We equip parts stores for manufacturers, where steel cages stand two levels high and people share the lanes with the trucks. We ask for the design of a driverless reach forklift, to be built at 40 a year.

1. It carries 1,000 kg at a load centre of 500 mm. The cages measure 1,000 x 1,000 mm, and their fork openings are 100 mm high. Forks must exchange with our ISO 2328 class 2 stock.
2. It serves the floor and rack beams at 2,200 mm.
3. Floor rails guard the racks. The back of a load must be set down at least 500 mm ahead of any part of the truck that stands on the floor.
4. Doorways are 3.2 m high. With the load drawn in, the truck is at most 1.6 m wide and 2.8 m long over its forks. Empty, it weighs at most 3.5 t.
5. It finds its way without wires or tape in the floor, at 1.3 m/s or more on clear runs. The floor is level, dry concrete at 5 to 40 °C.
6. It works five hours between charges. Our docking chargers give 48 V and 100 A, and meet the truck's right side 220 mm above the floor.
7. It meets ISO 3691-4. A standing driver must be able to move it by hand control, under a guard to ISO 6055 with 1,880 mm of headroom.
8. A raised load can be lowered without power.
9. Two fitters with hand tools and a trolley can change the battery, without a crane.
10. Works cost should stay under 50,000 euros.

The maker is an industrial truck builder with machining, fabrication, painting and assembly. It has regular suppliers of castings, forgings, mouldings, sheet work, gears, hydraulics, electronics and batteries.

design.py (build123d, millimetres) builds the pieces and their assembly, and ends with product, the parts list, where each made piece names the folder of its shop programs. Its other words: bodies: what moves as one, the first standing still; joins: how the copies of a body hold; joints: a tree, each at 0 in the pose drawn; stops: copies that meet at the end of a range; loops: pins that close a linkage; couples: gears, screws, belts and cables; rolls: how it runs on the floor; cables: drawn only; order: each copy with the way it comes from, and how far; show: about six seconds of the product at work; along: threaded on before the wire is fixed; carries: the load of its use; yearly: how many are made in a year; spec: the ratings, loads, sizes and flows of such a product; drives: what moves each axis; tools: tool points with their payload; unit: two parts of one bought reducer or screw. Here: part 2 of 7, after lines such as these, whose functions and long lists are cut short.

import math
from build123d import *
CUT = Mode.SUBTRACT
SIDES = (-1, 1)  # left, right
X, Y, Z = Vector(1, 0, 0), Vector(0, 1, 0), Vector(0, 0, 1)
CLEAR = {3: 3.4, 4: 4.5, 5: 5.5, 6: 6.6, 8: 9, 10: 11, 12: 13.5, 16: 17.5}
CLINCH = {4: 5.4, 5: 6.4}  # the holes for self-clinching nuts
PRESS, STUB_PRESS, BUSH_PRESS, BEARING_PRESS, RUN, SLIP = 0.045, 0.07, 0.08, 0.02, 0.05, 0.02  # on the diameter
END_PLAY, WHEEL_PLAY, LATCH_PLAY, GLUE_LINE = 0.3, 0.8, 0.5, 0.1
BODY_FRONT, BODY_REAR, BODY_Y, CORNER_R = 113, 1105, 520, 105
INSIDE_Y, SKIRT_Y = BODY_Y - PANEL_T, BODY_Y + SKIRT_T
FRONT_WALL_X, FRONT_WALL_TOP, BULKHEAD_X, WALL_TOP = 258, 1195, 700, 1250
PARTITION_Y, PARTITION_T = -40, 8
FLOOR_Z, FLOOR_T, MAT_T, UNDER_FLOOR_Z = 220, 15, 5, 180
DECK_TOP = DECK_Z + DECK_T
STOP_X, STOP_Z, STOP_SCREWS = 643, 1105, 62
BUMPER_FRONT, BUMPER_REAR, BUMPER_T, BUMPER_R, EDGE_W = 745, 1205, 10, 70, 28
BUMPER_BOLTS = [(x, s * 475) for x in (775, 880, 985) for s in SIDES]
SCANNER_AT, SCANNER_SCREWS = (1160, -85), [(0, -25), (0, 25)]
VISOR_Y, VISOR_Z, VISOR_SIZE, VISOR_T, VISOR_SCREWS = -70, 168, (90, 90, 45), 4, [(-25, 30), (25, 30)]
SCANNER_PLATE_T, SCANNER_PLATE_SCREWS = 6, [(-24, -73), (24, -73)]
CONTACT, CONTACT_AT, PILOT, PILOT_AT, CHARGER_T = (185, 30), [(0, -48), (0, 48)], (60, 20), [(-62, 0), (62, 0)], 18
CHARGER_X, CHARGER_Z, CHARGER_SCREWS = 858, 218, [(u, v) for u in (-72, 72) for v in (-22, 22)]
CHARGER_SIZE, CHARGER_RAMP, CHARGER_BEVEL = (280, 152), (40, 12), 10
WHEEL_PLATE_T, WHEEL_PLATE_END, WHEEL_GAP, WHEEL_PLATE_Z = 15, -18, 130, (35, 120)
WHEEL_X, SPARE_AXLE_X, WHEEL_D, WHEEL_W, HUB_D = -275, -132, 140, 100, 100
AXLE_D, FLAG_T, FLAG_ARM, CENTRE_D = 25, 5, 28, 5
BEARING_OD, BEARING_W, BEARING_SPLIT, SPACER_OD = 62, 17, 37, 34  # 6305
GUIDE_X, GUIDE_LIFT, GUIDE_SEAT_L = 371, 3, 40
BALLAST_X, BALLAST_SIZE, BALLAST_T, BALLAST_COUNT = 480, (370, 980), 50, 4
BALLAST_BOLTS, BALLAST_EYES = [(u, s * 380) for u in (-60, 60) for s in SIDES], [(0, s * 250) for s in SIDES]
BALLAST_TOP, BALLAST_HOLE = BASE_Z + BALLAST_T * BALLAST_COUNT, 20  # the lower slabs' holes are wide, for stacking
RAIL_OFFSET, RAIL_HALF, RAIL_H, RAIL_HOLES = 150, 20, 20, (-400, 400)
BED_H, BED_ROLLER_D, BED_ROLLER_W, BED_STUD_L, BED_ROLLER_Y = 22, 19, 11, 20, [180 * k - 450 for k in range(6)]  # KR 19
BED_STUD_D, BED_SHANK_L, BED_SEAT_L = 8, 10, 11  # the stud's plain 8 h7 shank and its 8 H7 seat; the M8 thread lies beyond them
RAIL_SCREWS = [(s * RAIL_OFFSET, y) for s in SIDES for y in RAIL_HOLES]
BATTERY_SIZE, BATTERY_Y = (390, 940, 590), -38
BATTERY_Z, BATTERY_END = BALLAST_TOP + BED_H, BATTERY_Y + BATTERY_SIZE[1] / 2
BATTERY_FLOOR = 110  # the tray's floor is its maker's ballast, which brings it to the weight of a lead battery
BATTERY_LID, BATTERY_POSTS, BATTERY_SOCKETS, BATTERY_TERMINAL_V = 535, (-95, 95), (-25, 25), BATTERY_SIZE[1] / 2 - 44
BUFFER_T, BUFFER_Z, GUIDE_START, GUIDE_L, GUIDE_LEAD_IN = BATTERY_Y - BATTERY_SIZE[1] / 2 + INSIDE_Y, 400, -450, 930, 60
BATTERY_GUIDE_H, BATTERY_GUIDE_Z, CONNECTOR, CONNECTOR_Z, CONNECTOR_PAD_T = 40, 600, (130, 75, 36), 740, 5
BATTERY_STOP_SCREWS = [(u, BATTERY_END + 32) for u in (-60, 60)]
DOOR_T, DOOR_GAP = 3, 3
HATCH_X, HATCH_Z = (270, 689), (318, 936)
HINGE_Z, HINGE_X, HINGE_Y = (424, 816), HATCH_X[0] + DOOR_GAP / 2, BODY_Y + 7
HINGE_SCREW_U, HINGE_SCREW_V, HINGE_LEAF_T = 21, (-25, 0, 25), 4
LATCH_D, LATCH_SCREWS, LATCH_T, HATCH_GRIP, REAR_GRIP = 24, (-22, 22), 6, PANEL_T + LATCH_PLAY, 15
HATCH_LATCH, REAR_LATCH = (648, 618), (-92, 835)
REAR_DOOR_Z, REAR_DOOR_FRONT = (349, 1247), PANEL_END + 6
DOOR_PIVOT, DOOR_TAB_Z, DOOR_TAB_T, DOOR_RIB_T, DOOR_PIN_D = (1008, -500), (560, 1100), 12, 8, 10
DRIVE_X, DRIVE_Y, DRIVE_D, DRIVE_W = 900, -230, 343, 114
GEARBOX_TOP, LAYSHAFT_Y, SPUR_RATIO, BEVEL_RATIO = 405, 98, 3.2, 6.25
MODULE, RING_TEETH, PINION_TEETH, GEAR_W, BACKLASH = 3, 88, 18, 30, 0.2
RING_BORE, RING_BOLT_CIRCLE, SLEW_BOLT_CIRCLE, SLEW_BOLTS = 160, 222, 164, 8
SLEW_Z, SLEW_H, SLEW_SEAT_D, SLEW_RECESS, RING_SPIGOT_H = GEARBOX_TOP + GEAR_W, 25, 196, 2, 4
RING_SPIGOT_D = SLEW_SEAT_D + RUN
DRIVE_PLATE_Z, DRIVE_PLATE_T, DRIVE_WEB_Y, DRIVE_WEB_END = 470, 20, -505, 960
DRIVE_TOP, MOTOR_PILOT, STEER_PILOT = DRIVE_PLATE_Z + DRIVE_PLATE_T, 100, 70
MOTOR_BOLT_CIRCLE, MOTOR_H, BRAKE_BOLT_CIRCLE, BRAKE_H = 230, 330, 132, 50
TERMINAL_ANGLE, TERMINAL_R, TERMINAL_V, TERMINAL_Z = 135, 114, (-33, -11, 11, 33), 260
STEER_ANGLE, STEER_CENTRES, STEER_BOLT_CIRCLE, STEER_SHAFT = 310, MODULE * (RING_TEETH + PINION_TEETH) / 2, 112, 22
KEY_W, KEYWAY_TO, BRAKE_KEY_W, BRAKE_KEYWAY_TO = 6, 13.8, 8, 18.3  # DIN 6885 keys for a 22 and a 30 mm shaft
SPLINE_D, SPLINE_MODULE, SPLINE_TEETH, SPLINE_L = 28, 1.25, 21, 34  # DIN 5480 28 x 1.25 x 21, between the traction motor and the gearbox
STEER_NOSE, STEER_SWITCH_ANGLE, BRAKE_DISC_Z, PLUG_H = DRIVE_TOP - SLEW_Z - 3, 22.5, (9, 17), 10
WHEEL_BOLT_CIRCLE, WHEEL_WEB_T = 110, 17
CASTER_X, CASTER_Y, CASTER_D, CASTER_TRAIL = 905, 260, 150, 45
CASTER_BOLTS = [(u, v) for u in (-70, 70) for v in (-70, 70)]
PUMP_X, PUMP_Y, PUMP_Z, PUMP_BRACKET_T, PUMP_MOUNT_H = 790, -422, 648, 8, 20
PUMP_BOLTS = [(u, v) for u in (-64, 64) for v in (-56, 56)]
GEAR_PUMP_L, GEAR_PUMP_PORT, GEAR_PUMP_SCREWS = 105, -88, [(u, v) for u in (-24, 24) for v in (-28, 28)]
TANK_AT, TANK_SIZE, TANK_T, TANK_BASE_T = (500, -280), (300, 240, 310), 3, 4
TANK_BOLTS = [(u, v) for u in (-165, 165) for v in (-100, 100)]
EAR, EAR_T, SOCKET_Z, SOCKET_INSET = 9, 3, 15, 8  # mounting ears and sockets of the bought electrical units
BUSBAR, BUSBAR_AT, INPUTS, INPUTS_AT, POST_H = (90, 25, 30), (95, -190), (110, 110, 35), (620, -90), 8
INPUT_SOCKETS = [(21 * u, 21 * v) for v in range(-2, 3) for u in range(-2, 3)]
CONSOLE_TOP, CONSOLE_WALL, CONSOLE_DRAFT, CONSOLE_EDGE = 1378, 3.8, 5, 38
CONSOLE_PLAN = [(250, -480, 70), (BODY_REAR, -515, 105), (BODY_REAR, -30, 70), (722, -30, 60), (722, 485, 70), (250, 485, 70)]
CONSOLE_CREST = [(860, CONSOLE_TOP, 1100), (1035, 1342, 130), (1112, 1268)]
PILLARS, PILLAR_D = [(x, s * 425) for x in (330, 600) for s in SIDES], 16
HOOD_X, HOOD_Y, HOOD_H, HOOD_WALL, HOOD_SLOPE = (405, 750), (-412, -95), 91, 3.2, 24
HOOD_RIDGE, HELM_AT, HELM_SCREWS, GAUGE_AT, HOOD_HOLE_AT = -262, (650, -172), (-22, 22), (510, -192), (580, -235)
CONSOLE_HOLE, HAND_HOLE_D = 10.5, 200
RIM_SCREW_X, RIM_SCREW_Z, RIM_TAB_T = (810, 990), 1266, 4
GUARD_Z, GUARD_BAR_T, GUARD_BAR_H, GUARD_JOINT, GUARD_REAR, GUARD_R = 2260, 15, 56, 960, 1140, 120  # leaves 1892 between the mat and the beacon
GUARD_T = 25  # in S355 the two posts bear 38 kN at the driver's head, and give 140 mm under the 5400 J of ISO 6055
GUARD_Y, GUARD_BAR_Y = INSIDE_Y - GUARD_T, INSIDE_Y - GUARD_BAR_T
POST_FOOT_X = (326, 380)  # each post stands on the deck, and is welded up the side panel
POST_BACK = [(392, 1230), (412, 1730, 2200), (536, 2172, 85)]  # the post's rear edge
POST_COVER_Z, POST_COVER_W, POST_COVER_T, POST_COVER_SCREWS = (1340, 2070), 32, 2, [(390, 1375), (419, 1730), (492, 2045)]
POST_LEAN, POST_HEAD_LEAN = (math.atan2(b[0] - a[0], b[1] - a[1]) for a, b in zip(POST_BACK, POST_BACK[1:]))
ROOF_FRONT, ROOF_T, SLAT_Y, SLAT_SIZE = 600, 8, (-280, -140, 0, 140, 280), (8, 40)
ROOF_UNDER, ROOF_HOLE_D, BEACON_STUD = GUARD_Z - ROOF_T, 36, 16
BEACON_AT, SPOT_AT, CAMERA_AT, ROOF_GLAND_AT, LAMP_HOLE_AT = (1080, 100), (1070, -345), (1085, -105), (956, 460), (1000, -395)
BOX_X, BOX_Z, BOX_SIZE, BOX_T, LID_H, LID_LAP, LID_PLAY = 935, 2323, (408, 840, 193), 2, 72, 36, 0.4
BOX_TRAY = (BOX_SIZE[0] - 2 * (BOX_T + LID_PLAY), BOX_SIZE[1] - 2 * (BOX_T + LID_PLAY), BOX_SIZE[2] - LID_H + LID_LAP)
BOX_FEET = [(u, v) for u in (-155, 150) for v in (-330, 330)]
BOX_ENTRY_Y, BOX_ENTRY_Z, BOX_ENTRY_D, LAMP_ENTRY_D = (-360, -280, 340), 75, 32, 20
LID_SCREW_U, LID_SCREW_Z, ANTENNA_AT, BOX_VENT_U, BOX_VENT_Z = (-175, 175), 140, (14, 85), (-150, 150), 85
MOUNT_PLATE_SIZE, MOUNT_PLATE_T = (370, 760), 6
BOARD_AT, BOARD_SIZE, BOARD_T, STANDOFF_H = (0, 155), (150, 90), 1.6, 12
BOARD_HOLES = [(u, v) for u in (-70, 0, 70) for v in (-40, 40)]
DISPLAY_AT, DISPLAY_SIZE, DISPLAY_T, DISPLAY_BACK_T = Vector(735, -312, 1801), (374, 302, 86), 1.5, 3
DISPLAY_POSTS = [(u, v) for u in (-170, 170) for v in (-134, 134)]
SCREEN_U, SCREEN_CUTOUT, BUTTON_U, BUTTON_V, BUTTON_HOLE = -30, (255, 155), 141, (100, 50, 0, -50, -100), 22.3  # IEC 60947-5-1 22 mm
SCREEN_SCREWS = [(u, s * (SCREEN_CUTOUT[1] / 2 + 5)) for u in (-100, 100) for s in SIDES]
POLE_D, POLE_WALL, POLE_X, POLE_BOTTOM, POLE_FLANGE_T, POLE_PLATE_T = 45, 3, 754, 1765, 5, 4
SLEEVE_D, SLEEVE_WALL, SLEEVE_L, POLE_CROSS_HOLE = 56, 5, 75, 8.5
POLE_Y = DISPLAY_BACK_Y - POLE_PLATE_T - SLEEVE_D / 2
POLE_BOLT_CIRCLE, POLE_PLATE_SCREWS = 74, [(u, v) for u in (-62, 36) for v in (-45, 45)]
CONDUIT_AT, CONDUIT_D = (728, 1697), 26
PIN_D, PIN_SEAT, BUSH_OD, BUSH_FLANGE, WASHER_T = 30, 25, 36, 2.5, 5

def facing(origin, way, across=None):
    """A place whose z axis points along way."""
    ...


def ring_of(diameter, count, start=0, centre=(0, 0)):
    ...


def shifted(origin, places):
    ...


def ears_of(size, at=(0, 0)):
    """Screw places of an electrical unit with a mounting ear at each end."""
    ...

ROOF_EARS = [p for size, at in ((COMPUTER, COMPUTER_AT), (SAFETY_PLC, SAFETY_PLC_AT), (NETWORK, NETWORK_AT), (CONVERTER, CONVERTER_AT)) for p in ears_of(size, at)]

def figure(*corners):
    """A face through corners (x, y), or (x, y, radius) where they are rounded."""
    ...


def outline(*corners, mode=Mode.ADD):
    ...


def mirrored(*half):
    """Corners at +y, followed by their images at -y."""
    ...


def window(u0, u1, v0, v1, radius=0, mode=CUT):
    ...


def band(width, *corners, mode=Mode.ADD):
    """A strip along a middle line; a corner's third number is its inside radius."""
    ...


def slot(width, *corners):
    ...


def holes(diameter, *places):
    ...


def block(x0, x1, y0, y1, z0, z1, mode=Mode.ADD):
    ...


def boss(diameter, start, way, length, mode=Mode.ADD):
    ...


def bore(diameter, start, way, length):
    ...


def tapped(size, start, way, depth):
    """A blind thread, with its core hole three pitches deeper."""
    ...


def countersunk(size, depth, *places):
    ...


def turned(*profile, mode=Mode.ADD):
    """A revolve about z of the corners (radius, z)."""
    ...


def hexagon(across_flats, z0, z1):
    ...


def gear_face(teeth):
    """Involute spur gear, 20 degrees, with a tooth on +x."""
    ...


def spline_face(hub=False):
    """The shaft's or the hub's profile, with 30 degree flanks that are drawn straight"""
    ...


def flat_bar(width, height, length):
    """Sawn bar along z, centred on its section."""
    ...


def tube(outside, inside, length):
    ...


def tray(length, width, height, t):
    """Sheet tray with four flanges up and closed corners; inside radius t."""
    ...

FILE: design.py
# Overhead guard

def make_guard_side():
    with BuildPart() as part:
        with BuildSketch(Plane.XZ):
            outline(*[(x, DECK_TOP) for x in POST_FOOT_X[::-1]], (POST_FOOT_X[0], POST_BACK[0][1]), (335, 1740, 2200), (461, GUARD_Z, 125), (GUARD_JOINT, GUARD_Z), (GUARD_JOINT, GUARD_Z - GUARD_BAR_H), *reversed(POST_BACK))
            holes(4, *POST_COVER_SCREWS)
        extrude(amount=GUARD_T / 2, both=True)
    return part.part


def make_post_cover():
    """A strip over the post's rear edge; the roof's cables run behind it."""
    foot, (knee_x, knee_z, radius), head = POST_BACK
    with BuildPart() as part:
        with BuildSketch(Plane.XZ):
            band(POST_COVER_W, foot, (knee_x, knee_z, radius - POST_COVER_W / 2), head[:2])
            window(BODY_FRONT, GUARD_JOINT, *POST_COVER_Z, mode=Mode.INTERSECT)
            holes(CLEAR[4], *POST_COVER_SCREWS)
        extrude(amount=POST_COVER_T / 2, both=True)
    return part.part


def make_post_cover_back():
    """It closes the cover behind the cables; the origin is the knee of the post's rear edge, and z runs along the edge below it."""
    (_, knee_z, radius), out, turn = POST_BACK[1], (POST_COVER_W - POST_COVER_T) / 2, POST_HEAD_LEAN - POST_LEAN
    below, above = (knee_z - POST_COVER_Z[0]) / math.cos(POST_LEAN), (POST_COVER_Z[1] - knee_z) / math.cos(POST_HEAD_LEAN)
    with BuildPart() as part:
        with BuildSketch(Plane.XZ):
            band(POST_COVER_T, (out, 1 - below), (out, -out * math.tan(turn / 2), radius - POST_COVER_W / 2), (out * math.cos(turn) + above * math.sin(turn), above * math.cos(turn) - out * math.sin(turn)))
        extrude(amount=GUARD_T / 2, both=True)
    return part.part


def make_guard_rear_bar():
    x, y = GUARD_REAR - GUARD_BAR_T / 2, GUARD_BAR_Y + GUARD_BAR_T / 2
    with BuildPart() as part:
        with BuildSketch():
            band(GUARD_BAR_T, *mirrored((GUARD_JOINT, y), (x, y, GUARD_R)))
        extrude(amount=-GUARD_BAR_H)
    return part.part


def make_guard_front_bar():
    return flat_bar(10, 60, 2 * GUARD_Y)


def make_roof_slat():
    return flat_bar(*SLAT_SIZE, GUARD_REAR - GUARD_BAR_T - ROOF_FRONT)


def make_roof_plate():
    with BuildPart() as part:
        with BuildSketch():
            outline(*mirrored((ROOF_FRONT, GUARD_Y), (GUARD_JOINT + 1, GUARD_Y), (GUARD_JOINT + 1, GUARD_BAR_Y - 1), (GUARD_REAR - GUARD_BAR_T - 1, GUARD_BAR_Y - 1, GUARD_R)))
            for left, right in zip(SLAT_Y, SLAT_Y[1:]):
                window(640, 1010, left + 20, right - 20, 20)
            holes(8, *shifted((BOX_X, 0), BOX_FEET), SPOT_AT, CAMERA_AT)
            holes(6, *ring_of(POLE_BOLT_CIRCLE, 4, 45, (POLE_X, POLE_Y)))
            holes(20, ROOF_GLAND_AT)
            holes(20.5, BEACON_AT)
            holes(ROOF_HOLE_D, (POLE_X, POLE_Y), LAMP_HOLE_AT)
        extrude(amount=ROOF_T)
    return part.part


# Load wheels and guide roller

def make_wheel_hub():
    r, seat, half, floor = (HUB_D - GLUE_LINE) / 2, (BEARING_OD - BEARING_PRESS) / 2, WHEEL_W / 2, WHEEL_W / 2 - BEARING_W
    end = [(27, floor), (seat, floor), (seat, half - 1), (seat + 1, half), (r - 1, half), (r, half - 1)]
    with BuildPart() as part:
        turned(*mirrored(*end))
    return part.part


def make_wheel_tyre():
    with BuildPart() as part:
        turned(*mirrored((HUB_D / 2, WHEEL_W / 2), (WHEEL_D / 2, WHEEL_W / 2, 6)))
    return part.part


def make_inner_ring():
    return tube(BEARING_SPLIT, AXLE_D, BEARING_W)


def make_outer_ring():
    return tube(BEARING_OD, BEARING_SPLIT + 0.1, BEARING_W)


def make_centre_spacer():
    return tube(SPACER_OD, AXLE_D + 0.5, WHEEL_W - 2 * BEARING_W)


def make_end_spacer():
    return tube(SPACER_OD, AXLE_D + 0.5, (WHEEL_GAP - WHEEL_W - WHEEL_PLAY) / 2)


def make_wheel_axle():
    r, length = (AXLE_D - SLIP) / 2, WHEEL_GAP + 2 * WHEEL_PLATE_T + FLAG_T
    with BuildPart() as part:
        turned((0, 0), (r, 0), (r, length - 1), (r - 1, length), (CENTRE_D / 2, length), (0, length - CENTRE_D * math.cos(math.pi / 6)))  # centre hole
    return part.part


def make_axle_flag():
    with BuildPart() as part:
        with BuildSketch():
            outline(*mirrored((-21, 28, 19), (FLAG_ARM + 11, 8, 8)))
            holes(AXLE_D + 0.2, (0, 0))
            holes(CLEAR[6], (FLAG_ARM, 0))
        extrude(amount=FLAG_T)
    return part.part


def make_guide_post():
    seat, journal, top = (AXLE_D + PRESS) / 2, (AXLE_D - SLIP) / 2, GUIDE_LIFT + WHEEL_W - 0.5
    with BuildPart() as part:
        turned((0, -GUIDE_SEAT_L), (seat - 1, -GUIDE_SEAT_L), (seat, 1 - GUIDE_SEAT_L), (seat, 0), (SPACER_OD / 2, 0), (SPACER_OD / 2, GUIDE_LIFT), (journal, GUIDE_LIFT), (journal, top - 1), (journal - 1, top), (0, top))
        tapped(10, (0, 0, top), -Z, 22)
    return part.part


def make_pin_washer():
    return tube(36, CLEAR[10], WASHER_T)


# Bumper, ballast and battery

def make_bumper():
    with BuildPart() as part:
        with BuildSketch():
            outline(*mirrored((1095, 450, 100), (BUMPER_FRONT, 450), (BUMPER_FRONT, SKIRT_Y), (BUMPER_REAR, SKIRT_Y, BUMPER_R)))
            holes(CLEAR[10], *BUMPER_BOLTS)
            holes(CLEAR[5], *shifted(SCANNER_AT, SCANNER_SCREWS))
        extrude(amount=BUMPER_T)
    return part.part


def make_safety_edge():
    with BuildPart() as part:
        with BuildSketch():
            band(EDGE_W, *mirrored((BUMPER_FRONT, SKIRT_Y + EDGE_W / 2), (BUMPER_REAR + EDGE_W / 2, SKIRT_Y + EDGE_W / 2, BUMPER_R)))
        extrude(amount=16, both=True)
        fillet([e for e in part.edges().filter_by(Plane.XY) if abs(e.center().Y) > SKIRT_Y + EDGE_W - 1], 12)
    return part.part


def make_safety_scanner():
    with BuildPart() as part:
        with BuildSketch():
            RectangleRounded(80, 100, 15)
        extrude(amount=45)
        turned((0, 45), (30, 45), (38, 74), (38, 82), (0, 82))
        boss(12, (0, -50, 25), -Y, PLUG_H)  # keyed socket
        for u, v in SCANNER_SCREWS:
            bore(5, (u, v, 0), Z, 10)
    return part.part


def make_scanner_visor():
    """It shields the rear scanner from feet; z = 0 is the middle of its roof."""
    reach, width, height = VISOR_SIZE
    with BuildPart() as part:
        with BuildSketch(Plane.XZ):
            band(VISOR_T, (VISOR_T / 2, height), (VISOR_T / 2, 0, VISOR_T), (reach, 0))
        extrude(amount=width / 2, both=True)
        for y, z in VISOR_SCREWS:
            bore(CLEAR[6], (0, y, z), X, VISOR_T)
    return part.part


def make_scanner_plate():
    with BuildPart() as part:
        with BuildSketch():
            window(-36, 36, -86, 40, 8, Mode.ADD)
            holes(CLEAR[6], *SCANNER_PLATE_SCREWS)
        extrude(amount=SCANNER_PLATE_T)
        countersunk(5, SCANNER_PLATE_T, *[(u, v, SCANNER_PLATE_T) for u, v in SCANNER_SCREWS])
    return part.part


def make_ballast_slab(hole=BALLAST_HOLE):
    with BuildPart() as part:
        with BuildSketch():
            RectangleRounded(*BALLAST_SIZE, 20)
            holes(hole, *BALLAST_BOLTS)
            holes(16, *BALLAST_EYES)  # threads for the crane's eyebolts
        extrude(amount=BALLAST_T)
    return part.part


def make_top_ballast_slab():
    with BuildPart() as part:
        add(make_ballast_slab(CLEAR[16]))  # the screws' heads bear here
        for u, y in RAIL_SCREWS + BATTERY_STOP_SCREWS:
            tapped(10, (u, y, BALLAST_T), -Z, 23)
    return part.part


def make_battery_rail():
    with BuildPart() as part:
        block(-RAIL_HALF, RAIL_HALF, -480, 480, 0, RAIL_H)
        countersunk(10, RAIL_H, *[(0, y, RAIL_H) for y in RAIL_HOLES])
        for y in BED_ROLLER_Y:
            mouth = Vector(RAIL_HALF, y, BED_H - BED_ROLLER_D / 2)
            bore(BED_STUD_D, mouth, -X, BED_SEAT_L)  # reamed H7 for the shank of a KR 19
            tapped(BED_STUD_D, mouth - X * BED_SEAT_L, -X, BED_STUD_L + 2 - BED_SEAT_L)
    return part.part


def make_bed_roller_stud():
    end, major, shank = BED_ROLLER_W + 0.7, BED_STUD_D / 2, (BED_STUD_D - SLIP) / 2
    with BuildPart() as part:
        turned((0, -BED_STUD_L), (major, -BED_STUD_L), (major, -BED_SHANK_L), (shank, -BED_SHANK_L), (shank, 0), (7.5, 0), (7.5, 0.6), (5.5, 0.6), (5.5, end), (7.5, end), (7.5, end + 0.6), (0, end + 0.6))
        extrude(figure(*ring_of(4.6, 6)).moved(Pos(0, 0, end + 0.6)), -4, mode=CUT)
    return part.part


def make_bed_roller():
    with BuildPart() as part:
        turned((5.53, 0.65), (BED_ROLLER_D / 2, 0.65, 0.5), (BED_ROLLER_D / 2, BED_ROLLER_W + 0.65, 0.5), (5.53, BED_ROLLER_W + 0.65))
    return part.part


def make_battery_buffer():
    with BuildPart() as part:
        with BuildSketch():
            RectangleRounded(300, 100, 10)
        extrude(amount=BUFFER_T)
    return part.part


def make_battery_stop():
    with BuildPart() as part:
        with BuildSketch(Plane.YZ):
            band(6, (3, 70), (3, 3, 8), (52, 3))
        extrude(amount=100, both=True)
        for u, y in BATTERY_STOP_SCREWS:
            bore(CLEAR[10], (u, y - BATTERY_END, 6), -Z, 6)
    return part.part


def make_battery_tray():
    length, width, height = BATTERY_SIZE
    with BuildPart() as part:
        block(-length / 2, length / 2, -width / 2, width / 2, 0, height)
        block(5 - length / 2, length / 2 - 5, 5 - width / 2, width / 2 - 5, BATTERY_FLOOR, height, CUT)
        for s in SIDES:
            bore(30, (s * 120, width / 2, height - 25), -Y, width)
        block(-90, 90, width / 2, width / 2 + CONNECTOR_PAD_T, CONNECTOR_Z - BATTERY_Z - 40, CONNECTOR_Z - BATTERY_Z + 40)
        for u, _ in ears_of(CONNECTOR):
            bore(6, (u, width / 2 + CONNECTOR_PAD_T, CONNECTOR_Z - BATTERY_Z), -Y, 9)
    return part.part


def make_battery_cells():  # sixteen cells and their management under a sealed lid
    length, width = BATTERY_SIZE[0] / 2 - 5, BATTERY_SIZE[1] / 2 - 5
    with BuildPart() as part:
        block(-length, length, -width, width, BATTERY_FLOOR, BATTERY_LID)
        for u in BATTERY_POSTS:
            boss(28, (u, BATTERY_TERMINAL_V, BATTERY_LID), Z, 20)
        for u in BATTERY_SOCKETS:  # key switch and CAN
            boss(12, (u, BATTERY_TERMINAL_V, BATTERY_LID), Z, PLUG_H)
    return part.part


def make_battery_guide(t):
    """Its back, at -x, is welded to the wall; the mitred end leads the battery in."""
    slant = t / 2 * math.tan(math.radians(GUIDE_LEAD_IN))
    with BuildPart() as part:
        with BuildSketch(Plane.XZ):
            outline((-t / 2, 0), (t / 2, 0), (t / 2, GUIDE_L - slant), (-t / 2, GUIDE_L + slant))
        extrude(amount=BATTERY_GUIDE_H / 2, both=True)
    return part.part


def make_charging_plate():
    end, (ramp, drop) = CHARGER_SIZE[0] / 2, CHARGER_RAMP
    with BuildPart() as part:
        with BuildSketch():
            Rectangle(*CHARGER_SIZE)
            holes(CLEAR[6], *CHARGER_SCREWS)
        extrude(amount=CHARGER_T)
        chamfer(part.edges().filter_by(Axis.X).group_by(Axis.Z)[-1], CHARGER_BEVEL)
        with BuildSketch(Plane.XZ):  # the charger's brushes ride up these ramps
            for s in SIDES:
                outline((s * end, CHARGER_T - drop), (s * end, CHARGER_T), (s * (end - ramp), CHARGER_T))
        extrude(amount=CHARGER_SIZE[1] / 2, both=True, mode=CUT)
        for size, places in ((CONTACT, CONTACT_AT), (PILOT, PILOT_AT)):
            for u, v in places:
                add(make_charging_contact(*size).moved(Pos(u, v, CHARGER_T)), mode=CUT)
    return part.part


def make_charging_contact(length, width):
    """A copper bar; its wider foot is cast into the plate."""
    with BuildPart() as part:
        with BuildSketch():
            RectangleRounded(length, width, 5)
        extrude(amount=3, both=True)
        block(-length / 2, length / 2, -width / 2 - 2, width / 2 + 2, -6, -3)
    return part.part


# Doors

def make_battery_door():
    with BuildPart() as part:
        with BuildSketch(Plane.XZ):
            window(HATCH_X[0] + DOOR_GAP, HATCH_X[1] - DOOR_GAP, HATCH_Z[0] + DOOR_GAP, HATCH_Z[1] - DOOR_GAP, 3, Mode.ADD)
            for k in range(10):
                slot(8, (542, 825 - 39.5 * k), (413, 764 - 39.5 * k))
            holes(CLEAR[5], *[(HINGE_X + HINGE_SCREW_U, z + v) for z in HINGE_Z for v in HINGE_SCREW_V])
            holes(LATCH_D, HATCH_LATCH)
            holes(CLEAR[4], *shifted(HATCH_LATCH, [(0, v) for v in LATCH_SCREWS]))
        extrude(amount=DOOR_T)
    return part.part


def make_hinge_leaf(side):
    """side -1: the leaf on the panel, with the outer knuckles and the pin; 1: the leaf on the door."""
    face = BODY_Y - HINGE_Y
    with BuildPart() as part:
        block(side * 7.2, side * 32, face, face + HINGE_LEAF_T, -38, 38)
        for z0, z1 in ([(-38, -15), (15, 38)] if side < 0 else [(-14.9, 14.9)]):
            boss(13, (0, 0, z0), Z, z1 - z0)
            block(side * 3.5, side * 8, face, face + HINGE_LEAF_T, z0, z1)
        if side < 0:
            boss(5.9, (0, 0, -38), Z, 76)
        else:
            bore(6, (0, 0, -38), Z, 76)
        for v in HINGE_SCREW_V:
            bore(CLEAR[5], (side * HINGE_SCREW_U, face, v), Y, HINGE_LEAF_T)
    return part.part


def make_latch_housing(length, width, grip):
    with BuildPart() as part:
        with BuildSketch():
            RectangleRounded(length, width, 5)
        extrude(amount=LATCH_T)
        boss(LATCH_D - 0.4, (0, 0, 0), -Z, grip - 0.1)
        for v in LATCH_SCREWS:
            bore(4, (0, v, 0), Z, LATCH_T - 0.4)
        Hole(6.05)
    return part.part


def make_latch_key(grip):
    with BuildPart() as part:
        turned((0, -grip), (6, -grip), (6, LATCH_T + 0.1), (9, LATCH_T + 0.1), (9, 10), (0, 10))
        block(-4, 4, -4, 4, -grip - 2.8, -grip)
        block(-1, 1, -5, 5, 7, 10, CUT)
        bore(5, (0, 0, -grip - 2.8), Z, 9)
    return part.part


def make_latch_tongue(length):
    with BuildPart() as part:
        with BuildSketch():
            window(-11, length, -9, 9, 6, Mode.ADD)
            window(-4.02, 4.02, -4.02, 4.02)
        extrude(amount=-3)
    return part.part


def make_rear_door():
    x, y = BODY_REAR - DOOR_T / 2, DOOR_T / 2 - BODY_Y
    with BuildPart() as part:
        with BuildSketch(Plane.XY.offset(REAR_DOOR_Z[0])):
            band(DOOR_T, (REAR_DOOR_FRONT, y), (x, y, CORNER_R - DOOR_T), (x, PARTITION_Y + PARTITION_T))
        extrude(amount=REAR_DOOR_Z[1] - REAR_DOOR_Z[0])
        with BuildSketch(Plane.YZ.offset(BODY_REAR)) as vents:
            window(-BODY_Y, 0, *REAR_DOOR_Z, mode=Mode.ADD)
            for k, half in enumerate((30, 55, 72, 80, 80, 72, 55, 30)):
                slot(10, (-295 - half, 885 - 30 * k), (-295 + half, 885 - 30 * k))
            holes(LATCH_D, REAR_LATCH)
            holes(CLEAR[4], *shifted(REAR_LATCH, [(0, v) for v in LATCH_SCREWS]))
        extrude([Face(w) for w in vents.sketch.face().inner_wires()], DOOR_T, both=True, mode=CUT)
    return part.part


def make_door_rib():
    x, y, width = BODY_REAR - DOOR_T, DOOR_T - BODY_Y, 34
    with BuildPart() as part:
        with BuildSketch():
            band(width, (REAR_DOOR_FRONT + 4, y + width / 2), (x - width / 2, y + width / 2, CORNER_R - DOOR_T - width), (x - width / 2, PARTITION_Y - 15))
            holes(DOOR_PIN_D + 0.2, DOOR_PIVOT)
        extrude(amount=DOOR_RIB_T)
    return part.part


def make_door_pin():
    r, shoulder = (DOOR_PIN_D - SLIP) / 2, DOOR_RIB_T + 2
    with BuildPart() as part:
        turned((0, -DOOR_TAB_T), (4, -DOOR_TAB_T), (4, 0), (r, 0), (r, shoulder), (8, shoulder), (8, shoulder + 7), (0, shoulder + 7))
        extrude(figure(*ring_of(5.8, 6)).moved(Pos(0, 0, shoulder + 7)), -4, mode=CUT)
    return part.part


def make_stop_switch():
    with BuildPart() as part:
        with BuildSketch():
            outline(*mirrored((-38, 5, 3), (-22, 19, 3), (22, 19, 3), (38, 5, 3)))
            holes(CLEAR[5], *[(s * STOP_SCREWS / 2, 0) for s in SIDES])
        extrude(amount=4)
        block(-22, 22, -18, 18, 4, 10)
        boss(38, (0, 0, 0), -Z, 55)
    return part.part


def make_stop_button():
    with BuildPart() as part:
        turned((0, 0), (9, 0), (9, 8), (20, 8), (20, 20, 7), (0, 22))
    return part.part


# Console

def console_body(inset, foot):
    """The console's outside (inset 0) or the room under it, from foot upward."""
    lean = math.tan(math.radians(CONSOLE_DRAFT))
    with BuildPart() as part:
        with BuildSketch(Plane.XY.offset(foot)):
            outline(*CONSOLE_PLAN)
            if grow := (WALL_TOP - foot) * lean - inset:
                offset(amount=grow)
        extrude(amount=CONSOLE_TOP + 5 - foot, taper=CONSOLE_DRAFT)
        with BuildSketch(Plane.XZ):
            outline((200, foot - 20), (200, CONSOLE_TOP), *CONSOLE_CREST, (CONSOLE_CREST[-1][0], foot - 20))
            if inset:
                offset(amount=-inset)
        extrude(amount=BODY_Y + 40, both=True, mode=Mode.INTERSECT)
        crown = [f for f in part.faces() if f.normal_at().Z > 0.5]
        rim = [e for f in crown for e in f.edges() if sum(any(e.is_same(other) for other in g.edges()) for g in crown) == 1]
        fillet(rim, CONSOLE_EDGE - inset)
    return part.part


def on_rim(x):
    """A place on the console's wall above the partition, z along its normal."""
    lean = math.radians(CONSOLE_DRAFT)
    return facing((x, CONSOLE_PLAN[2][1] - (RIM_SCREW_Z - WALL_TOP) * math.tan(lean), RIM_SCREW_Z), (0, math.cos(lean), math.sin(lean)))


def make_console():
    with BuildPart() as part:
        add(console_body(0, WALL_TOP))
        add(console_body(CONSOLE_WALL, WALL_TOP - 1), mode=CUT)
        for x, y in PILLARS:
            bore(CONSOLE_HOLE, (x, y, CONSOLE_TOP), -Z, CONSOLE_WALL)
        with Locations(*[on_rim(x) for x in RIM_SCREW_X]):
            Hole(CLEAR[6] / 2, CONSOLE_WALL + 1)  # wide, as the plastic grows
        bore(HAND_HOLE_D, (*HOOD_HOLE_AT, CONSOLE_TOP), -Z, CONSOLE_WALL)  # to reach the sensor and the gauge in the hood
    return part.part


def make_console_sleeve():
    """It takes the screw's clamp, and leaves the plastic room to grow."""
    with BuildPart() as part:
        turned((3.2, -CONSOLE_WALL), (4.2, -CONSOLE_WALL), (4.2, 0), (9, 0), (9, 1.6), (3.2, 1.6))
    return part.part


def hood_body(inset, foot):
    """The instrument hood: steep toward the outside, a long slope toward the standing place."""
    top, slope = HOOD_H - inset, math.radians(HOOD_SLOPE)
    ridge, toe = HOOD_RIDGE, HOOD_Y[1] + 40
    with BuildPart() as part:
        with BuildSketch(Plane.XY.offset(foot)):
            window(*HOOD_X, *HOOD_Y, 70, Mode.ADD)
            if grow := -foot * math.tan(math.radians(18)) - inset / math.cos(math.radians(18)):
                offset(amount=grow)
        extrude(amount=HOOD_H + 5 - foot, taper=18)
        with BuildSketch(Plane.YZ):
            knee = ridge - inset * math.tan(slope / 2)
            outline((HOOD_Y[0] - 40, foot), (HOOD_Y[0] - 40, top), (knee, top, 80 - inset), (toe, top - (toe - knee) * math.tan(slope)), (toe, foot))
        extrude(amount=HOOD_X[1] + 40, mode=Mode.INTERSECT)
        crown = [f for f in part.faces() if f.normal_at().Z > 0.6]
        rim = [e for f in crown for e in f.edges() if sum(any(e.is_same(other) for other in g.edges()) for g in crown) == 1]
        fillet(rim, 26 - inset)
    return part.part


def on_hood(x, y):
    """A place on the hood's slope, z along its normal."""
    slope = math.radians(HOOD_SLOPE)
    return facing((x, y, HOOD_H - (y - HOOD_RIDGE) * math.tan(slope)), (0, math.sin(slope), math.cos(slope)))


def make_instrument_hood():
    with BuildPart() as part:
        add(hood_body(0, 0))
        add(hood_body(HOOD_WALL, -1), mode=CUT)
        with Locations(on_hood(*HELM_AT)):
            Hole(8, HOOD_WALL + 1)
            with Locations(*[(u, 0) for u in HELM_SCREWS]):
                Hole(CLEAR[4] / 2, HOOD_WALL + 1)
        with Locations(on_hood(*GAUGE_AT)):
            Hole(BUTTON_HOLE / 2, HOOD_WALL + 1)
    return part.part


def make_steering_sensor():
    with BuildPart() as part:
        boss(56, (0, 0, -HOOD_WALL), -Z, 28)
        bore(12.1, (0, 0, -HOOD_WALL), -Z, 24)
        bore(18, (0, 0, -HOOD_WALL - 18), -Z, 6)
        for u in HELM_SCREWS:
            bore(4, (u, 0, -HOOD_WALL), -Z, 10)
    return part.part


def make_steering_shaft():
    with BuildPart() as part:
        turned((0, -HOOD_WALL - 23.9), (8.8, -HOOD_WALL - 23.9), (8.8, -HOOD_WALL - 18.1), (6, -HOOD_WALL - 18.1), (6, 20), (0, 20))
        block(4.5, 6, -6, 6, 5, 20, CUT)
        bore(5, (0, 0, 20), -Z, 10)
    return part.part


def make_steering_wheel():
    with BuildPart() as part:
        with Locations((0, 0, 14)):
            Torus(56, 8)
        turned((CLEAR[5] / 2, 20), (6, 20), (6, 6), (16, 6), (19, 25, 3), (CLEAR[5] / 2, 25))
        block(4.5, 6.5, -6, 6, 6, 20)
        with PolarLocations(0, 3, 90):
            block(12, 55, -8, 8, 10, 18)
    return part.part


def make_battery_gauge():
    with BuildPart() as part:
        with BuildSketch():
            RectangleRounded(110, 60, 10)
        extrude(amount=8)
        block(-44, 44, -21, 21, 7, 8, CUT)
        boss(22, (0, 0, 0), -Z, 22)
    return part.part

# Roof box and display

def make_roof_box():
    length, width, _ = BOX_TRAY
    with BuildPart() as part:
        add(tray(*BOX_TRAY, BOX_T))
        with BuildSketch(Plane.XZ):
            with Locations(*[(u, BOX_VENT_Z) for u in BOX_VENT_U]), GridLocations(9, 0, 6, 1):
                SlotOverall(50, 5, rotation=90)
            with Locations(*[(u, LID_SCREW_Z) for u in LID_SCREW_U]):
                Circle(CLINCH[4] / 2)
            with Locations(ANTENNA_AT):
                Circle(4.2)
        extrude(amount=width / 2, both=True, mode=CUT)
        for u, v in BOX_FEET:
            bore(CLEAR[8], (u, v, 0), Z, BOX_T)
        for y in BOX_ENTRY_Y:
            bore(BOX_ENTRY_D, (-length / 2, y, BOX_ENTRY_Z), X, BOX_T)
        bore(LAMP_ENTRY_D, (LAMP_HOLE_AT[0] - BOX_X, LAMP_HOLE_AT[1], 0), Z, BOX_T)  # lamp leads
    return part.part


def make_roof_lid():
    """Its rear flange covers the whole back of the box."""
    rear, half = BOX_SIZE[0] / 2, BOX_SIZE[1] / 2 - BOX_T - 0.3
    with BuildPart() as part:
        add(tray(BOX_SIZE[0], BOX_SIZE[1], LID_H, BOX_T))
        block(rear - BOX_T, rear, -half, half, LID_H, BOX_SIZE[2])
        for u in LID_SCREW_U:
            bore(CLEAR[4] + 0.5, (u, -BOX_SIZE[1] / 2, BOX_SIZE[2] - LID_SCREW_Z), Y, BOX_SIZE[1])
    return part.part


def make_mounting_plate():
    with BuildPart() as part:
        with BuildSketch():
            RectangleRounded(*MOUNT_PLATE_SIZE, 10)
            holes(CLEAR[8], *BOX_FEET)
            holes(4, *ROOF_EARS)
            holes(4.2, *shifted(BOARD_AT, BOARD_HOLES))
        extrude(amount=MOUNT_PLATE_T)
    return part.part


def make_interface_board():
    with BuildPart() as part:
        with BuildSketch():
            Rectangle(*BOARD_SIZE)
            holes(3.2, *BOARD_HOLES)
        extrude(amount=BOARD_T)
    return part.part


def socket_u(size, count):
    return [size[0] / (count + 0.5) * (k - (count - 1) / 2) for k in range(count)]


def make_electrical_unit(size, screw, fins=0, sockets=0, posts=0):
    """A bought unit on two ears, with cooling fins or terminal posts on top and keyed sockets in its +y side."""
    length, width, height = size
    with BuildPart() as part:
        with BuildSketch():
            RectangleRounded(length + 4 * EAR, width, 4)
            holes(CLEAR[screw], *ears_of(size))
        extrude(amount=EAR_T)
        block(-length / 2, length / 2, -width / 2, width / 2, EAR_T, height)
        for u in socket_u(size, fins):
            block(u - 3, u + 3, -width / 2, width / 2, height - 10, height, CUT)
        for u in socket_u(size, sockets):
            block(u - 7, u + 7, width / 2 - SOCKET_INSET, width / 2, SOCKET_Z - 7, SOCKET_Z + 7, CUT)
        for u in socket_u(size, posts):
            boss(14, (u, 0, height), Z, POST_H)
    return part.part


def make_power_unit(size, screw, sockets, posts):
    """A controller or contactor whose keyed sockets face up, in a row beside its posts."""
    with BuildPart() as part:
        add(make_electrical_unit(size, screw, posts=posts))
        for u in socket_u(size, sockets):
            boss(12, (u, size[1] / 2 - SOCKET_INSET, size[2]), Z, PLUG_H)
    return part.part


def make_input_module():
    with BuildPart() as part:
        add(make_electrical_unit(INPUTS, 5))
        for u, v in INPUT_SOCKETS:  # keyed M12 sockets, one for each lead
            boss(12, (u, v, INPUTS[2]), Z, PLUG_H)
    return part.part


def make_box_foot():
    height = BOX_Z - GUARD_Z
    with BuildPart() as part:
        turned((0, -ROOF_T), (4, -ROOF_T), (4, 0), (20, 0), (20, 4), (16, height / 2), (20, height - 4), (20, height), (0, height))
        bore(8, (0, 0, height), -Z, 14)
    return part.part


def make_antenna():
    with BuildPart() as part:
        boss(8, (0, 0, 0), -Z, 9)
        boss(13, (0, 0, 0), Z, 14)
        with Locations(facing((0, -9, 15), Y)):
            add(Solid.revolve(Plane.XZ * figure((0, 0), (8, 0, 4), (8, 138, 6), (0, 138)), 360, Axis.Z))
    return part.part


def make_beacon_base():
    with BuildPart() as part:
        turned((0, -BEACON_STUD), (10, -BEACON_STUD), (10, 0), (30, 0), (30, 70), (26, 70), (26, 60), (0, 60))
    return part.part


def make_beacon_lens():
    with BuildPart() as part:
        turned((0, 62), (26, 62), (26, 70), (30, 70), (30, 120, 14), (0, 120))
    return part.part


def make_hanging_unit(diameter, length):
    """A lamp or camera in a swivel yoke, aimed at the floor behind the truck."""
    half = diameter / 2
    with BuildPart() as part:
        with BuildSketch(Plane.YZ):
            band(3, (-half, -100), (-half, -1.5, 3), (half, -1.5, 3), (half, -100))
        extrude(amount=12, both=True)
        with Locations(Location((0, 0, -92), (0, 135, 0))):
            add(Solid.revolve(Plane.XZ * figure((0, -length / 2), (half, -length / 2, 0.6 * half), (half, length / 2), (half - 5, length / 2), (half - 5, length / 2 - 3), (0, length / 2 - 3)), 360, Axis.Z))
        boss(8, (0, 0, 0), Z, ROOF_T)
    return part.part


def make_roof_gland():
    with BuildPart() as part:
        turned((7.5, -ROOF_T), (10, -ROOF_T), (10, 0), (26, 0), (26, 58, 16), (7.5, 58))
    return part.part


def make_display_box():
    """Its face lies on z = 0; x runs to the rear, y upward."""
    with BuildPart() as part:
        add(tray(*DISPLAY_SIZE, DISPLAY_T))
        with BuildSketch():
            with Locations((SCREEN_U, 0)):
                RectangleRounded(*SCREEN_CUTOUT, 2)
                with Locations(*SCREEN_SCREWS):
                    Circle(CLEAR[3] / 2)
            with Locations(*[(BUTTON_U, v) for v in BUTTON_V]):
                Circle(BUTTON_HOLE / 2)
        extrude(amount=DISPLAY_T, mode=CUT)
    return part.part


def make_display_post():
    height = DISPLAY_SIZE[2] - DISPLAY_T
    with BuildPart() as part:
        boss(10, (0, 0, 0), Z, height)
        tapped(5, (0, 0, height), -Z, 10)
    return part.part


def make_display_back():
    with BuildPart() as part:
        with BuildSketch():
            RectangleRounded(*DISPLAY_SIZE[:2], 3)
            holes(CLEAR[5] + 0.5, *DISPLAY_POSTS)
            holes(CLINCH[5], *shifted((POLE_X - DISPLAY_AT.X, 0), POLE_PLATE_SCREWS))
            holes(32, (CONDUIT_AT[0] - DISPLAY_AT.X, CONDUIT_AT[1] - DISPLAY_AT.Z))
        extrude(amount=DISPLAY_BACK_T)
    return part.part


def make_pole_plate():
    with BuildPart() as part:
        with BuildSketch():
            window(-76, 50, -58, 58, 8, Mode.ADD)
            holes(CLEAR[5], *POLE_PLATE_SCREWS)
        extrude(amount=POLE_PLATE_T)
    return part.part


def cross_drilled_tube(outside, wall, length, hole):
    with BuildPart() as part:
        add(tube(outside, outside - 2 * wall, length))
        bore(hole, (-outside / 2, 0, DISPLAY_AT.Z - POLE_BOTTOM), X, outside)
    return part.part


def make_display_pole():
    return cross_drilled_tube(POLE_D, POLE_WALL, ROOF_UNDER - POLE_FLANGE_T - POLE_BOTTOM, POLE_CROSS_HOLE)


def make_pole_sleeve():
    """Its two bolts reach into the pole's holes."""
    return cross_drilled_tube(SLEEVE_D, SLEEVE_WALL, SLEEVE_L, 8)


def make_pole_flange():
    with BuildPart() as part:
        with BuildSketch():
            RectangleRounded(74, 74, 10)
            holes(ROOF_HOLE_D, (0, 0))
            holes(CLEAR[6], *ring_of(POLE_BOLT_CIRCLE, 4, 45))
        extrude(amount=POLE_FLANGE_T)
    return part.part


def make_touch_screen():
    length, width = SCREEN_CUTOUT
    with BuildPart() as part:
        with BuildSketch():
            RectangleRounded(length + 20, width + 20, 6)
        extrude(amount=-6)
        with BuildSketch():
            RectangleRounded(length - 0.4, width - 0.4, 2)
        extrude(amount=36)
        block(-107, 107, -64, 64, -6, -5, CUT)
        for u, v in SCREEN_SCREWS:
            bore(3, (u, v, 0), -Z, 5.2)
    return part.part


def make_screen_glass():
    with BuildPart() as part:
        block(-107, 107, -64, 64, -6, -5)
    return part.part


def make_push_button(cap, height):
    with BuildPart() as part:
        turned((0, -38), (11, -38), (11, 0), (14.5, 0), (14.5, 6), (cap / 2, 7), (cap / 2, height, 3), (0, height))
    return part.part


def make_key_switch():
    with BuildPart() as part:
        add(make_push_button(24, 14))
        with BuildSketch(Plane.YZ):
            outline(*[(s * 4, 14) for s in SIDES], (11, 22, 3), (11, 38, 6), (-11, 38, 6), (-11, 22, 3))
        extrude(amount=1.5, both=True)
    return part.part


# Drive unit: the gearbox's housing and input have the steering axis on z and the floor at z = 0

def make_gearbox_housing():
    axle, side = Vector(0, 0, DRIVE_D / 2), DRIVE_W / 2 + 14
    with BuildPart() as part:
        boss(184, axle + Y * side, Y, 78)
        boss(150, axle + Y * (side + 78), Y, 10)
        block(-50, 50, side, side + 70, axle.Z, 355)
        boss(164, (0, LAYSHAFT_Y, 350), Z, 42)
        boss(246, (0, 0, 350), Z, GEARBOX_TOP - 350)
        boss(RING_BORE - RUN, (0, 0, GEARBOX_TOP), Z, 8)
        bore(168, axle + Y * (LAYSHAFT_Y + 12), Y, 26)  # crown wheel
        bore(50.1, axle + Y * side, Y, 80)
        bore(30.1, (0, LAYSHAFT_Y, axle.Z + 45), Z, 170)
        bore(152, (0, LAYSHAFT_Y, 360), Z, 24)  # spur wheel
        bore(46.1, (0, 0, 360), Z, 44.2)
        bore(32, (0, 0, 360), Z, 60)
        for u, v in ring_of(RING_BOLT_CIRCLE, SLEW_BOLTS, 22.5):
            bore(8, (u, v, GEARBOX_TOP), -Z, 18)
    return part.part


def make_gearbox_input():
    with BuildPart() as part:
        boss(46, (0, 0, 360.1), Z, 44)
        extrude(spline_face(hub=True).moved(Pos(0, 0, 370)), SPLINE_L + 1, mode=CUT)
        turned((0, 401.1), (12, 401.1), (15, 404.1), (0, 404.1), mode=CUT)
    return part.part


def make_gearbox_layshaft():
    with BuildPart() as part:
        turned((0, DRIVE_D / 2 + 50), (11, DRIVE_D / 2 + 50), (13, DRIVE_D / 2 + 84), (15, DRIVE_D / 2 + 86), (15, 360.1), (74.5, 360.1), (74.5, 383.9), (0, 383.9))
    return part.part


def make_gearbox_axle():
    """Along z from the wheel's middle plane, with the crown wheel."""
    face, crown = DRIVE_W / 2, LAYSHAFT_Y + 13.5
    with BuildPart() as part:
        turned((0, face - 12), (30, face - 12), (30, face), (70, face), (70, face + 13.9), (25, face + 13.9), (25, crown), (50, crown), (80, crown + 0.5), (82, crown + 20),
               (25, crown + 24.3), (25, face + 92), (0, face + 92))
        for u, v in ring_of(WHEEL_BOLT_CIRCLE, 5):
            bore(12, (u, v, face), Z, 14)
    return part.part


def make_drive_rim():
    half, web = DRIVE_W / 2, DRIVE_W / 2 - WHEEL_WEB_T
    with BuildPart() as part:
        turned((30.03, half), (140, half), (140, -half), (128, -half), (122, web, 10), (30.03, web))
        for u, v in ring_of(WHEEL_BOLT_CIRCLE, 5):
            bore(CLEAR[12], (u, v, web), Z, WHEEL_WEB_T)
    return part.part


def make_drive_tyre():
    with BuildPart() as part:
        turned(*mirrored((140, DRIVE_W / 2), (DRIVE_D / 2, DRIVE_W / 2 - 4, 10)))
    return part.part


def ring_gear_blank():
    """Its bore sits on the gearbox, and its spigot centres the slewing bearing's outer ring."""
    tip, seat, spigot, top = MODULE * (RING_TEETH + 2) / 2, RING_BORE / 2, RING_SPIGOT_D / 2, GEAR_W + RING_SPIGOT_H
    with BuildPart() as part:
        turned((seat + 1, 0), (tip, 0), (tip, GEAR_W), (spigot, GEAR_W), (spigot, top - 1), (spigot - 1, top), (seat + 1, top), (seat, top - 1), (seat, 1))
    return part.part


def make_ring_gear():
    with BuildPart() as part:
        extrude(gear_face(RING_TEETH), GEAR_W + RING_SPIGOT_H, dir=Z)
        add(ring_gear_blank(), mode=Mode.INTERSECT)
        with PolarLocations(RING_BOLT_CIRCLE / 2, SLEW_BOLTS, 22.5):
            Hole(CLEAR[8] / 2)
    return part.part


def pinion_blank():
    tip, seat = MODULE * (PINION_TEETH + 2) / 2, STEER_SHAFT / 2
    with BuildPart() as part:
        turned((seat, 0), (tip, 0), (tip, GEAR_W), (seat + 0.5, GEAR_W), (seat, GEAR_W - 0.5))
    return part.part


def make_steering_pinion():
    """A cap and an end screw draw it against the shaft's shoulder."""
    with BuildPart() as part:
        extrude(gear_face(PINION_TEETH), GEAR_W, dir=Z)
        add(pinion_blank(), mode=Mode.INTERSECT)
        block(0, KEYWAY_TO, -KEY_W / 2, KEY_W / 2, 0, GEAR_W, CUT)
    return part.part


def make_slew_outer_ring():
    seat = (RING_SPIGOT_D + RUN) / 2
    with BuildPart() as part:
        turned((seat + 0.5, 0), (121, 0), (121, SLEW_H), (seat, SLEW_H), (seat, 19.1), (102, 15), (seat, 10.9), (seat, 0.5))
        with PolarLocations(RING_BOLT_CIRCLE / 2, SLEW_BOLTS, 22.5):
            Hole(CLEAR[8] / 2)
    return part.part


def make_slew_inner_ring():
    seat, top = SLEW_SEAT_D / 2, DRIVE_PLATE_Z + SLEW_RECESS - SLEW_Z
    with BuildPart() as part:
        turned((65, 5), (seat, 5), (seat, 11), (101.9, 15), (seat, 19), (seat, top - 0.5), (seat - 0.5, top), (65, top))
        with PolarLocations(SLEW_BOLT_CIRCLE / 2, SLEW_BOLTS, 22.5):
            Hole(5)
    return part.part


def motor_case(diameter, height, shield):
    """An upright motor: a steel tube and a ribbed end shield."""
    boss(diameter, (0, 0, 0), Z, height)
    boss(diameter + 4, (0, 0, height - shield), Z, shield)
    with PolarLocations(diameter / 2 + 2, 16):
        block(-7, 2, -diameter / 24, diameter / 24, height - shield + 8, height - 12, CUT)


def pilot(diameter, length):
    """A spigot under z = 0, with its lead-in."""
    r = (diameter - RUN) / 2
    turned((0, -length), (r - 1, -length), (r, 1 - length), (r, 0), (0, 0))


def make_traction_motor():
    with BuildPart() as part:
        motor_case(186, MOTOR_H, 65)
        with BuildSketch():
            for angle in (0, 90):
                SlotCenterToCenter(MOTOR_BOLT_CIRCLE, 30, angle)
            holes(CLEAR[10], *ring_of(MOTOR_BOLT_CIRCLE, 4))
        extrude(amount=15)
        pilot(MOTOR_PILOT, 8)
        with Locations(Rot(0, 0, TERMINAL_ANGLE)):
            block(85, TERMINAL_R + 20, -45, 45, 200, TERMINAL_Z - PLUG_H)
            for v in TERMINAL_V:  # studs U, V and W, and the encoder's keyed socket
                boss(12, (TERMINAL_R, v, TERMINAL_Z), -Z, PLUG_H)
        bore(111, (0, 0, 50), Z, 200)
        Hole(15.05)
        for u, v in ring_of(BRAKE_BOLT_CIRCLE, 3):
            bore(6, (u, v, MOTOR_H), -Z, 14)
    return part.part


def make_traction_rotor():
    """A greased spline drives the gearbox, and a key the brake's disc."""
    foot, top = 372 - DRIVE_TOP, MOTOR_H + 40
    with BuildPart() as part:
        extrude(spline_face().moved(Pos(0, 0, foot)), SPLINE_L)
        turned((12, foot), (15, foot), (15, foot + 3), mode=CUT)
        turned((0, foot + SPLINE_L), (SPLINE_D / 2, foot + SPLINE_L), (SPLINE_D / 2, -20), (15, -20), (15, 50.1), (55, 50.1), (55, 249.9), (15, 249.9), (15, top - 1), (14, top), (0, top))
        block(0, BRAKE_KEYWAY_TO - 0.3, 0.01 - BRAKE_KEY_W / 2, BRAKE_KEY_W / 2 - 0.01, MOTOR_H + 6, MOTOR_H + 34)
    return part.part


def brake_disc(play):
    low, high = BRAKE_DISC_Z[0] - play, BRAKE_DISC_Z[1] + play
    return [(24 + play, 4 - play), (24 + play, low), (57 + play, low), (57 + play, high), (24 + play, high), (24 + play, 36 + play)]


def make_parking_brake():
    with BuildPart() as part:
        turned((20, 0), (78, 0), (78, 8), (72, 8), (72, 14), (78, 14), (78, BRAKE_H, 3), (20, BRAKE_H))
        turned((0, 3.8), *brake_disc(0.2), (0, 36.2), mode=CUT)
        with PolarLocations(BRAKE_BOLT_CIRCLE / 2, 3):
            Hole(CLEAR[6] / 2)
        boss(12, (0, 45, BRAKE_H), Z, PLUG_H)  # keyed socket
    return part.part


def make_brake_disc():
    with BuildPart() as part:
        turned((15.5, 4), *brake_disc(0), (15.01, 36), (15.01, 4.5))
        block(0, BRAKE_KEYWAY_TO, -BRAKE_KEY_W / 2, BRAKE_KEY_W / 2, 0, BRAKE_H, CUT)
    return part.part


def make_steering_motor():
    """Its nose carries the output bearing down to the pinion."""
    with BuildPart() as part:
        motor_case(94, 280, 50)
        boss(125, (0, 0, 0), Z, 12)
        pilot(STEER_PILOT, STEER_NOSE)
        boss(60, (0, 0, 280), Z, 28)  # absolute encoder
        for u, z in ((0, 308), (-38, 280)):  # keyed sockets
            boss(12, (u, 0, z), Z, PLUG_H)
        bore(30.1, (0, 0, 20), -Z, 20 + STEER_NOSE)
        bore(40, (0, 0, 20), Z, 20)
        for u, v in ring_of(STEER_BOLT_CIRCLE, 4, 45):
            bore(CLEAR[6], (u, v, 0), Z, 12)
    return part.part


def make_steering_motor_shaft():
    foot, shoulder, seat = GEARBOX_TOP + 0.5 - DRIVE_TOP, SLEW_Z - DRIVE_TOP, (STEER_SHAFT - SLIP) / 2
    with BuildPart() as part:
        turned((0, foot), (seat - 1, foot), (seat, foot + 1), (seat, shoulder), (15, shoulder), (15, 20.1), (19.9, 20.1), (19.9, 39.9), (0, 39.9))
        block(0, KEYWAY_TO - 0.3, 0.01 - KEY_W / 2, KEY_W / 2 - 0.01, foot + 2, foot + 27)
        bore(8, (0, 0, foot), Z, 19)  # DIN 332 M8
    return part.part


def make_steering_switch():
    """It counts the heads of the ring gear's screws, as a check on the motor's encoder."""
    with BuildPart() as part:
        boss(12, (0, 0, -DRIVE_PLATE_T), Z, 50)
        hexagon(17, 0, 4)
    return part.part


def make_caster_plate():
    with BuildPart() as part:
        with BuildSketch():
            RectangleRounded(175, 175, 15)
            holes(CLEAR[12], *CASTER_BOLTS)
        extrude(amount=-10)
        turned((0, -10), (60, -10), (60, -22), (20, -22), (20, -32), (26, -32), (26, -38), (0, -38))
    return part.part


def make_caster_fork():
    axle, top = CASTER_D / 2 - FLOOR_Z, -22.1
    with BuildPart() as part:
        turned((20.05, top), (62, top), (62, -40), (26.1, -40), (26.1, -31.9), (20.05, -31.9))
        for s in SIDES:
            with BuildSketch(Plane.XZ.offset(s * 41)):
                outline((-42, -30), (42, -30), (CASTER_TRAIL + 30, axle - 22, 18), (CASTER_TRAIL - 22, axle - 22, 18))
            extrude(amount=5, both=True)
        boss(44, (-36, 0, -72), Z, 34)  # suspension spring
        boss(24.9, (CASTER_TRAIL, -50, axle), Y, 100)
    return part.part


def make_caster_wheel():
    r = CASTER_D / 2
    with BuildPart() as part:
        turned(*mirrored((12.5, 35.9), (25, 35.9), (30, 25), (r - 22, 25), (r - 18, 35), (r, 35, 8)))
    return part.part


# Hydraulics

def make_pump_motor():
    with BuildPart() as part:
        motor_case(150, 300, 60)
        with BuildSketch():
            RectangleRounded(146, 146, 12)
            holes(CLEAR[8], *PUMP_BOLTS)
        extrude(amount=12)
        for u, v in GEAR_PUMP_SCREWS:
            bore(8, (u, v, 0), Z, 18)
    return part.part


def make_gear_pump():
    with BuildPart() as part:
        with BuildSketch():
            RectangleRounded(70, 78, 14)
            holes(CLEAR[8], *GEAR_PUMP_SCREWS)
        extrude(amount=-GEAR_PUMP_L)
        for way, d in ((X, 30), (Y, 33)):  # pressure and suction
            boss(d, (0, 0, GEAR_PUMP_PORT), way, 46)
    return part.part


def make_pump_mount():
    with BuildPart() as part:
        turned((0, -PUMP_BRACKET_T), (4, -PUMP_BRACKET_T), (4, 0), (12.5, 0), (12.5, PUMP_MOUNT_H), (0, PUMP_MOUNT_H))
        bore(8, (0, 0, PUMP_MOUNT_H), -Z, 10)
    return part.part


def make_tank_base():
    with BuildPart() as part:
        with BuildSketch():
            RectangleRounded(TANK_SIZE[0] + 56, TANK_SIZE[1] + 16, 10)
            holes(CLEAR[8], *TANK_BOLTS)
        extrude(amount=TANK_BASE_T)
    return part.part
